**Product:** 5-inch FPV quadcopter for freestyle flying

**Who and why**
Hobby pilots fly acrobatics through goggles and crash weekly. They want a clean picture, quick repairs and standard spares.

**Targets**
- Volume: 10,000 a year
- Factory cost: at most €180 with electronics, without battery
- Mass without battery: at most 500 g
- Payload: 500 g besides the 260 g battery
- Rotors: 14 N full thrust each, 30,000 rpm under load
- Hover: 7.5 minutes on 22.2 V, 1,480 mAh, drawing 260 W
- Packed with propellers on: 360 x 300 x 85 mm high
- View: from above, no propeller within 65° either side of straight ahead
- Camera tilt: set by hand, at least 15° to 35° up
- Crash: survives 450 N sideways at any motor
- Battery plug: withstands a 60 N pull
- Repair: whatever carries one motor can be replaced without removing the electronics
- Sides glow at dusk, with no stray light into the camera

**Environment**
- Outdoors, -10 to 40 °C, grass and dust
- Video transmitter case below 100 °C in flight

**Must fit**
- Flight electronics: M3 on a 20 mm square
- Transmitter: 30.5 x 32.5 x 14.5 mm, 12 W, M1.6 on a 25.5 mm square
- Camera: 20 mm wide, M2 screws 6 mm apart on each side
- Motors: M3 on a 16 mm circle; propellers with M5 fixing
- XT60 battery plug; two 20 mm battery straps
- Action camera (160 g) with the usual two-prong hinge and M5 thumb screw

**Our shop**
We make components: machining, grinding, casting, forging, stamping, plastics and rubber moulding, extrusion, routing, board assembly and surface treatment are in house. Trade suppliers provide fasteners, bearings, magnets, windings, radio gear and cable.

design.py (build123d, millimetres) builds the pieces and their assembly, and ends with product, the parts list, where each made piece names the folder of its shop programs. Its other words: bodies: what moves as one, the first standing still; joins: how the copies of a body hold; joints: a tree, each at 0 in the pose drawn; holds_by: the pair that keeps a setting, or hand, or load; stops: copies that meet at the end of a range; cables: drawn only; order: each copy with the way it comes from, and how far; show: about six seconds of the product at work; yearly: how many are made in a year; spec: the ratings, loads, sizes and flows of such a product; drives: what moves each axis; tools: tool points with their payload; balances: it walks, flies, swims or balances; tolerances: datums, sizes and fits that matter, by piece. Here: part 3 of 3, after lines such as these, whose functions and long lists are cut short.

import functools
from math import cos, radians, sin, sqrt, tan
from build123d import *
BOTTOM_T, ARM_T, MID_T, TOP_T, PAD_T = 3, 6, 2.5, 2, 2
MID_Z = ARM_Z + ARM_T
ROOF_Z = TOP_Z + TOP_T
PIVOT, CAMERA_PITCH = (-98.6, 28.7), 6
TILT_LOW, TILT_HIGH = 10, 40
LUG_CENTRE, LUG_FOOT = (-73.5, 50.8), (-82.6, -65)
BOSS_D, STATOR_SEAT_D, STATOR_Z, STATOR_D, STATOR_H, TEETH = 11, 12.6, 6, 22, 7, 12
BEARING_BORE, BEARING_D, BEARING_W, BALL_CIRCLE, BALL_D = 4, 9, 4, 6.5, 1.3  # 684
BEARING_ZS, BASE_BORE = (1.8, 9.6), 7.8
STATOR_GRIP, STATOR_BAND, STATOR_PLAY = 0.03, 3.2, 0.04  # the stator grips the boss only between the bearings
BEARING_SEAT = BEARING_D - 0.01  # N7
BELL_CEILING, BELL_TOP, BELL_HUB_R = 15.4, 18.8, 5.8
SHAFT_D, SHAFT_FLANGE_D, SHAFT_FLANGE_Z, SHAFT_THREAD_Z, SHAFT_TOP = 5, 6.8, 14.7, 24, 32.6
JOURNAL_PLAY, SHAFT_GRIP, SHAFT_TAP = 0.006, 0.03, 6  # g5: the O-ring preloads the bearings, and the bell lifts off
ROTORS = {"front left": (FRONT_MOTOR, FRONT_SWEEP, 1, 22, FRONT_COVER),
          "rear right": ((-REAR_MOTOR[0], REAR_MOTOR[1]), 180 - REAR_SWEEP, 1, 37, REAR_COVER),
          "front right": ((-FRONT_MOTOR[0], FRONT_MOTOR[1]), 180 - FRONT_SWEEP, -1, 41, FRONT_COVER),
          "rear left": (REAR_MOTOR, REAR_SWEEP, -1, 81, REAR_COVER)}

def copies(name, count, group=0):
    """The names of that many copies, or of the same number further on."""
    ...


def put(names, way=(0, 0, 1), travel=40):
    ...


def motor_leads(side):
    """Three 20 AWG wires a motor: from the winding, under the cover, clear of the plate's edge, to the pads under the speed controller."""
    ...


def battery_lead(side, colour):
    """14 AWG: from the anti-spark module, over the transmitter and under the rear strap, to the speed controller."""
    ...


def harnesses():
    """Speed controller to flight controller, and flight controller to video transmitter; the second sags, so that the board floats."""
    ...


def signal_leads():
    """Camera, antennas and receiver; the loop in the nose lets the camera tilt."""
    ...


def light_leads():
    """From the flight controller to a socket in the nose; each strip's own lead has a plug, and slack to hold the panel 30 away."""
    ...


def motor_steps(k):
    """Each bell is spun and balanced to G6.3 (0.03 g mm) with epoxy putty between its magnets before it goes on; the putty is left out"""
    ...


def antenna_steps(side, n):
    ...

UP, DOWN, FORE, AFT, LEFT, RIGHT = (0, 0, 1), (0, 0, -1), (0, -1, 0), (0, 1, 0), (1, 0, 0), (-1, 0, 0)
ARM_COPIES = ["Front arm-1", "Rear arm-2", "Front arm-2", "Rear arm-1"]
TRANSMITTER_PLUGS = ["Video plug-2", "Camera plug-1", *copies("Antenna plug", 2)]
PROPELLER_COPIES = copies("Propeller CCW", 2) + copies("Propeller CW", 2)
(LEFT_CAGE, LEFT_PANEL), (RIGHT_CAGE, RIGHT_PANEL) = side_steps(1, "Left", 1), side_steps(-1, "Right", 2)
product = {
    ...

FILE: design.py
    # The action camera's hinge has only its fixed lugs and their nut here: the moving half and the thumb screw come with that camera
    "joints": [*({"name": name, "type": "hinge", "on": "frame", "moves": f"{name} rotor", "at": [*at, MID_Z + STATOR_Z], "axis": [0, 0, 1]}
                 for name, (at, *_) in ROTORS.items()),
               {"name": "camera tilt", "type": "hinge", "on": "frame", "moves": "camera", "at": [0, *PIVOT], "axis": [-1, 0, 0],
                "range": [0, TILT_HIGH - TILT_LOW], "holds_by": ["Camera insert-1", "Camera-1"]}],
    "stops": [{"joint": "camera tilt", "at": at, "between": ["Camera screw, thread lock-2", "Camera insert-1"]} for at in (0, TILT_HIGH - TILT_LOW)],
    # 5.5 N mm an ampere: 15 A lasting, 35 A at the peak; 30,000 rpm under load
    "drives": [{"joint": name, "by": [f"Stator-{k + 1}", f"Bell-{k + 1}"], "rated": 0.08, "peak": 0.19, "speed": 180000} for k, name in enumerate(ROTORS)],
    # The rated 500 g: an action camera on the lugs, the rest strapped to the deck with the 260 g pack
    "tools": [{"on": "Action camera mount-1", "at": [0, *LUG_CENTRE], "payload_kg": 0.16}, {"on": "Battery pad-1", "at": [0, 18, ROOF_Z + PAD_T], "payload_kg": 0.6}],
    "balances": True,  # it flies
    # Rails:  VBAT 22.2 V (25.2 full), 12 A in hover, 60 A lasting, 140 A for a second: the pilot's 6S pack, XT60, anti-spark module, speed controller.
    #         The XT60 is rated for the lasting current, and a second at 140 A warms its contacts by about 20 K.
    #         The stack harness takes it on to the flight controller, and the video harness to the transmitter (0.6 A).
    #         10 V 0.1 A (gate drivers) and 3.3 V 0.05 A (processors) from two step-down converters on the speed controller.
    #         5 V 0.6 A from the flight controller's converter: receiver and LED strips; 3.3 V 0.2 A from it: processor and sensors.
    # Motors: each on its own three-phase bridge, by three wires; the bridge reads the back-EMF and brakes, so no encoder or brake is wired.
    # Inputs: receiver on serial port 2 by its four-core lead; transmitter on port 1; camera on the transmitter by its coaxial bundle.
    # Guard:  no fuse; the capacitor and a flat clamp keep spikes under 34 V, and the bridges bear 40 V.
    #         The pack's volts and amperes (to 220 A) are read for the pilot.
    # Heat:   in flight, air enters round the camera and through the wire arches, passes the boards and leaves at the tail.
    #         The transmitter's 12 W pass through a graphite pad to the sink's walls and fins; with its own faces that is 0.27 W/K, a rise of 45 K.
    # Stop:   the radio's disarm switch, or a lost link, ends the throttle signals; pulling the XT60 isolates all.
    "cables": [*motor_leads(1), *motor_leads(-1), battery_lead(1, "red"), battery_lead(-1, "black"), *harnesses(), *signal_leads(), *light_leads()],
    "order": [{"put": ["Bottom plate-1"]},
              {"group": "deck", "steps": [{"put": ["Mid plate-1"]}, put(copies("Press nut", 4) + copies("Stack nut", 4)), put(copies("Press nut", 2, 2), DOWN),
                                          put("Heat sink-1"), put("Thermal pad-1"), put("Video transmitter-1"),
                                          put(copies("Transmitter screw, thread lock", 4), DOWN)]},
              # The stack screws are left half a turn slack until the arms have slid in against them; an arm is changed in the same way
              put("@deck"), put(copies("Stack screw", 4), DOWN), *(put(name, LEFT if name.endswith("1") else RIGHT) for name in ARM_COPIES),
              put(copies("Wing screw, thread lock", 4) + copies("Arm screw, thread lock", 4), DOWN), put(copies("Standoff", 4)), put(copies("Light socket", 2)),
              {"group": "skid", "steps": [{"put": ["Tail skid-1"]}, put("Receiver-1"), put("Receiver aerial-1", LEFT, 60)]},
              put("@skid", DOWN), put(copies("Skid screw, thread lock", 2), DOWN), put(copies("Standoff", 2, 2)),
              *(step for k in range(4) for step in motor_steps(k)),
              {"group": "power board", "steps": [{"put": ["Speed controller-1"]}, put("Stack socket-1"), put("Capacitor-1", DOWN),
                                                 put(copies("Grommet", 4))]},
              put("@power board"), put("Stack plug-1", FORE, 4),
              {"group": "control board", "steps": [{"put": ["Flight controller-1"]}, put(["Stack socket-2", "Video socket-1", "USB socket-1"]),
                                                   put(copies("Grommet", 4, 1))]},
              put("@control board"), put(copies("Stack lock nut", 4)), put("Stack plug-2", FORE, 4), put("Video plug-1", AFT, 4),
              *(put(name, FORE, 4) for name in TRANSMITTER_PLUGS[:2]), put(TRANSMITTER_PLUGS[2:], AFT, 4), put("Connector mount-1"), put(copies("Tail screw, locking patch", 2)),
              {"group": "inlet", "steps": [{"put": ["Battery connector-1"]}, put("Anti-spark board-1", FORE)]},
              put("@inlet"), put(copies("Connector screw, locking patch", 2), AFT),
              {"group": "antennas", "steps": [{"put": ["Antenna holder-1"]}, *antenna_steps(1, 1), *antenna_steps(-1, 2)]},
              put("@antennas"), *LEFT_CAGE, *RIGHT_CAGE, put(["Camera-1", "Camera lens-1"]),
              put(copies("Camera screw, thread lock", 2), LEFT, 15), put(copies("Camera screw, thread lock", 2, 1), RIGHT, 15),
              {"group": "lugs", "steps": [{"put": ["Action camera mount-1"]}, put("Mount nut-1", RIGHT, 10)]},
              put("Top plate-1"), put("@lugs"), put(copies("Top screw, thread lock", 8)), *LEFT_PANEL, *RIGHT_PANEL,
              put("Battery pad-1"), put(PROPELLER_COPIES), put(copies("Propeller nut", 4))],
    "show": [{"move": {"camera tilt": 20}, "seconds": 1}, {"light": True, "seconds": 0.5},
             {"move": {name: spin * 360 for name, (_, _, spin, *_) in ROTORS.items()}, "seconds": 1.5},
             {"move": {name: spin * 3600 for name, (_, _, spin, *_) in ROTORS.items()}, "seconds": 3, "steady": True}],
    "tolerances": {"Motor base": {"features": [{"at": [(BOSS_D + STATOR_GRIP) / 2, 0, STATOR_Z + STATOR_BAND / 2], "size": "js6"},
                                               *({"at": [BEARING_SEAT / 2, 0, z + BEARING_W / 2], "size": "JS7"} for z in BEARING_ZS)]},
                   "Bell": {"features": [{"at": [SHAFT_D / 2, 0, (BELL_CEILING + BELL_TOP) / 2], "size": "JS7"}]},
                   "Motor shaft": {"features": [{"at": [(BEARING_BORE - JOURNAL_PLAY) / 2, 0, STATOR_Z], "size": "js5"},
                                                {"at": [(SHAFT_D + SHAFT_GRIP) / 2, 0, (BELL_CEILING + BELL_TOP) / 2], "size": "js6"}]}},
    "spec": {"grams": 436, "volts": 22.2, "watts": 260, "run_hours": 0.125, "use": "outdoor", "celsius": [-10, 40], "rpm": 30000,
             # A rotor's full thrust on each kind of arm, and the pull of the pack's plug
             "loads": [*({"on": name, "newtons": 14, "way": list(UP)} for name in copies("Motor base", 2)), {"on": "Battery connector-1", "newtons": 60, "way": list(AFT)}],
             "mates": [["Front arm-1", "PCD 16"], ["Speed controller-1", "holes 20"], ["Mid plate-1", "holes 25.5"], ["Motor shaft-1", "M5"]]},
}
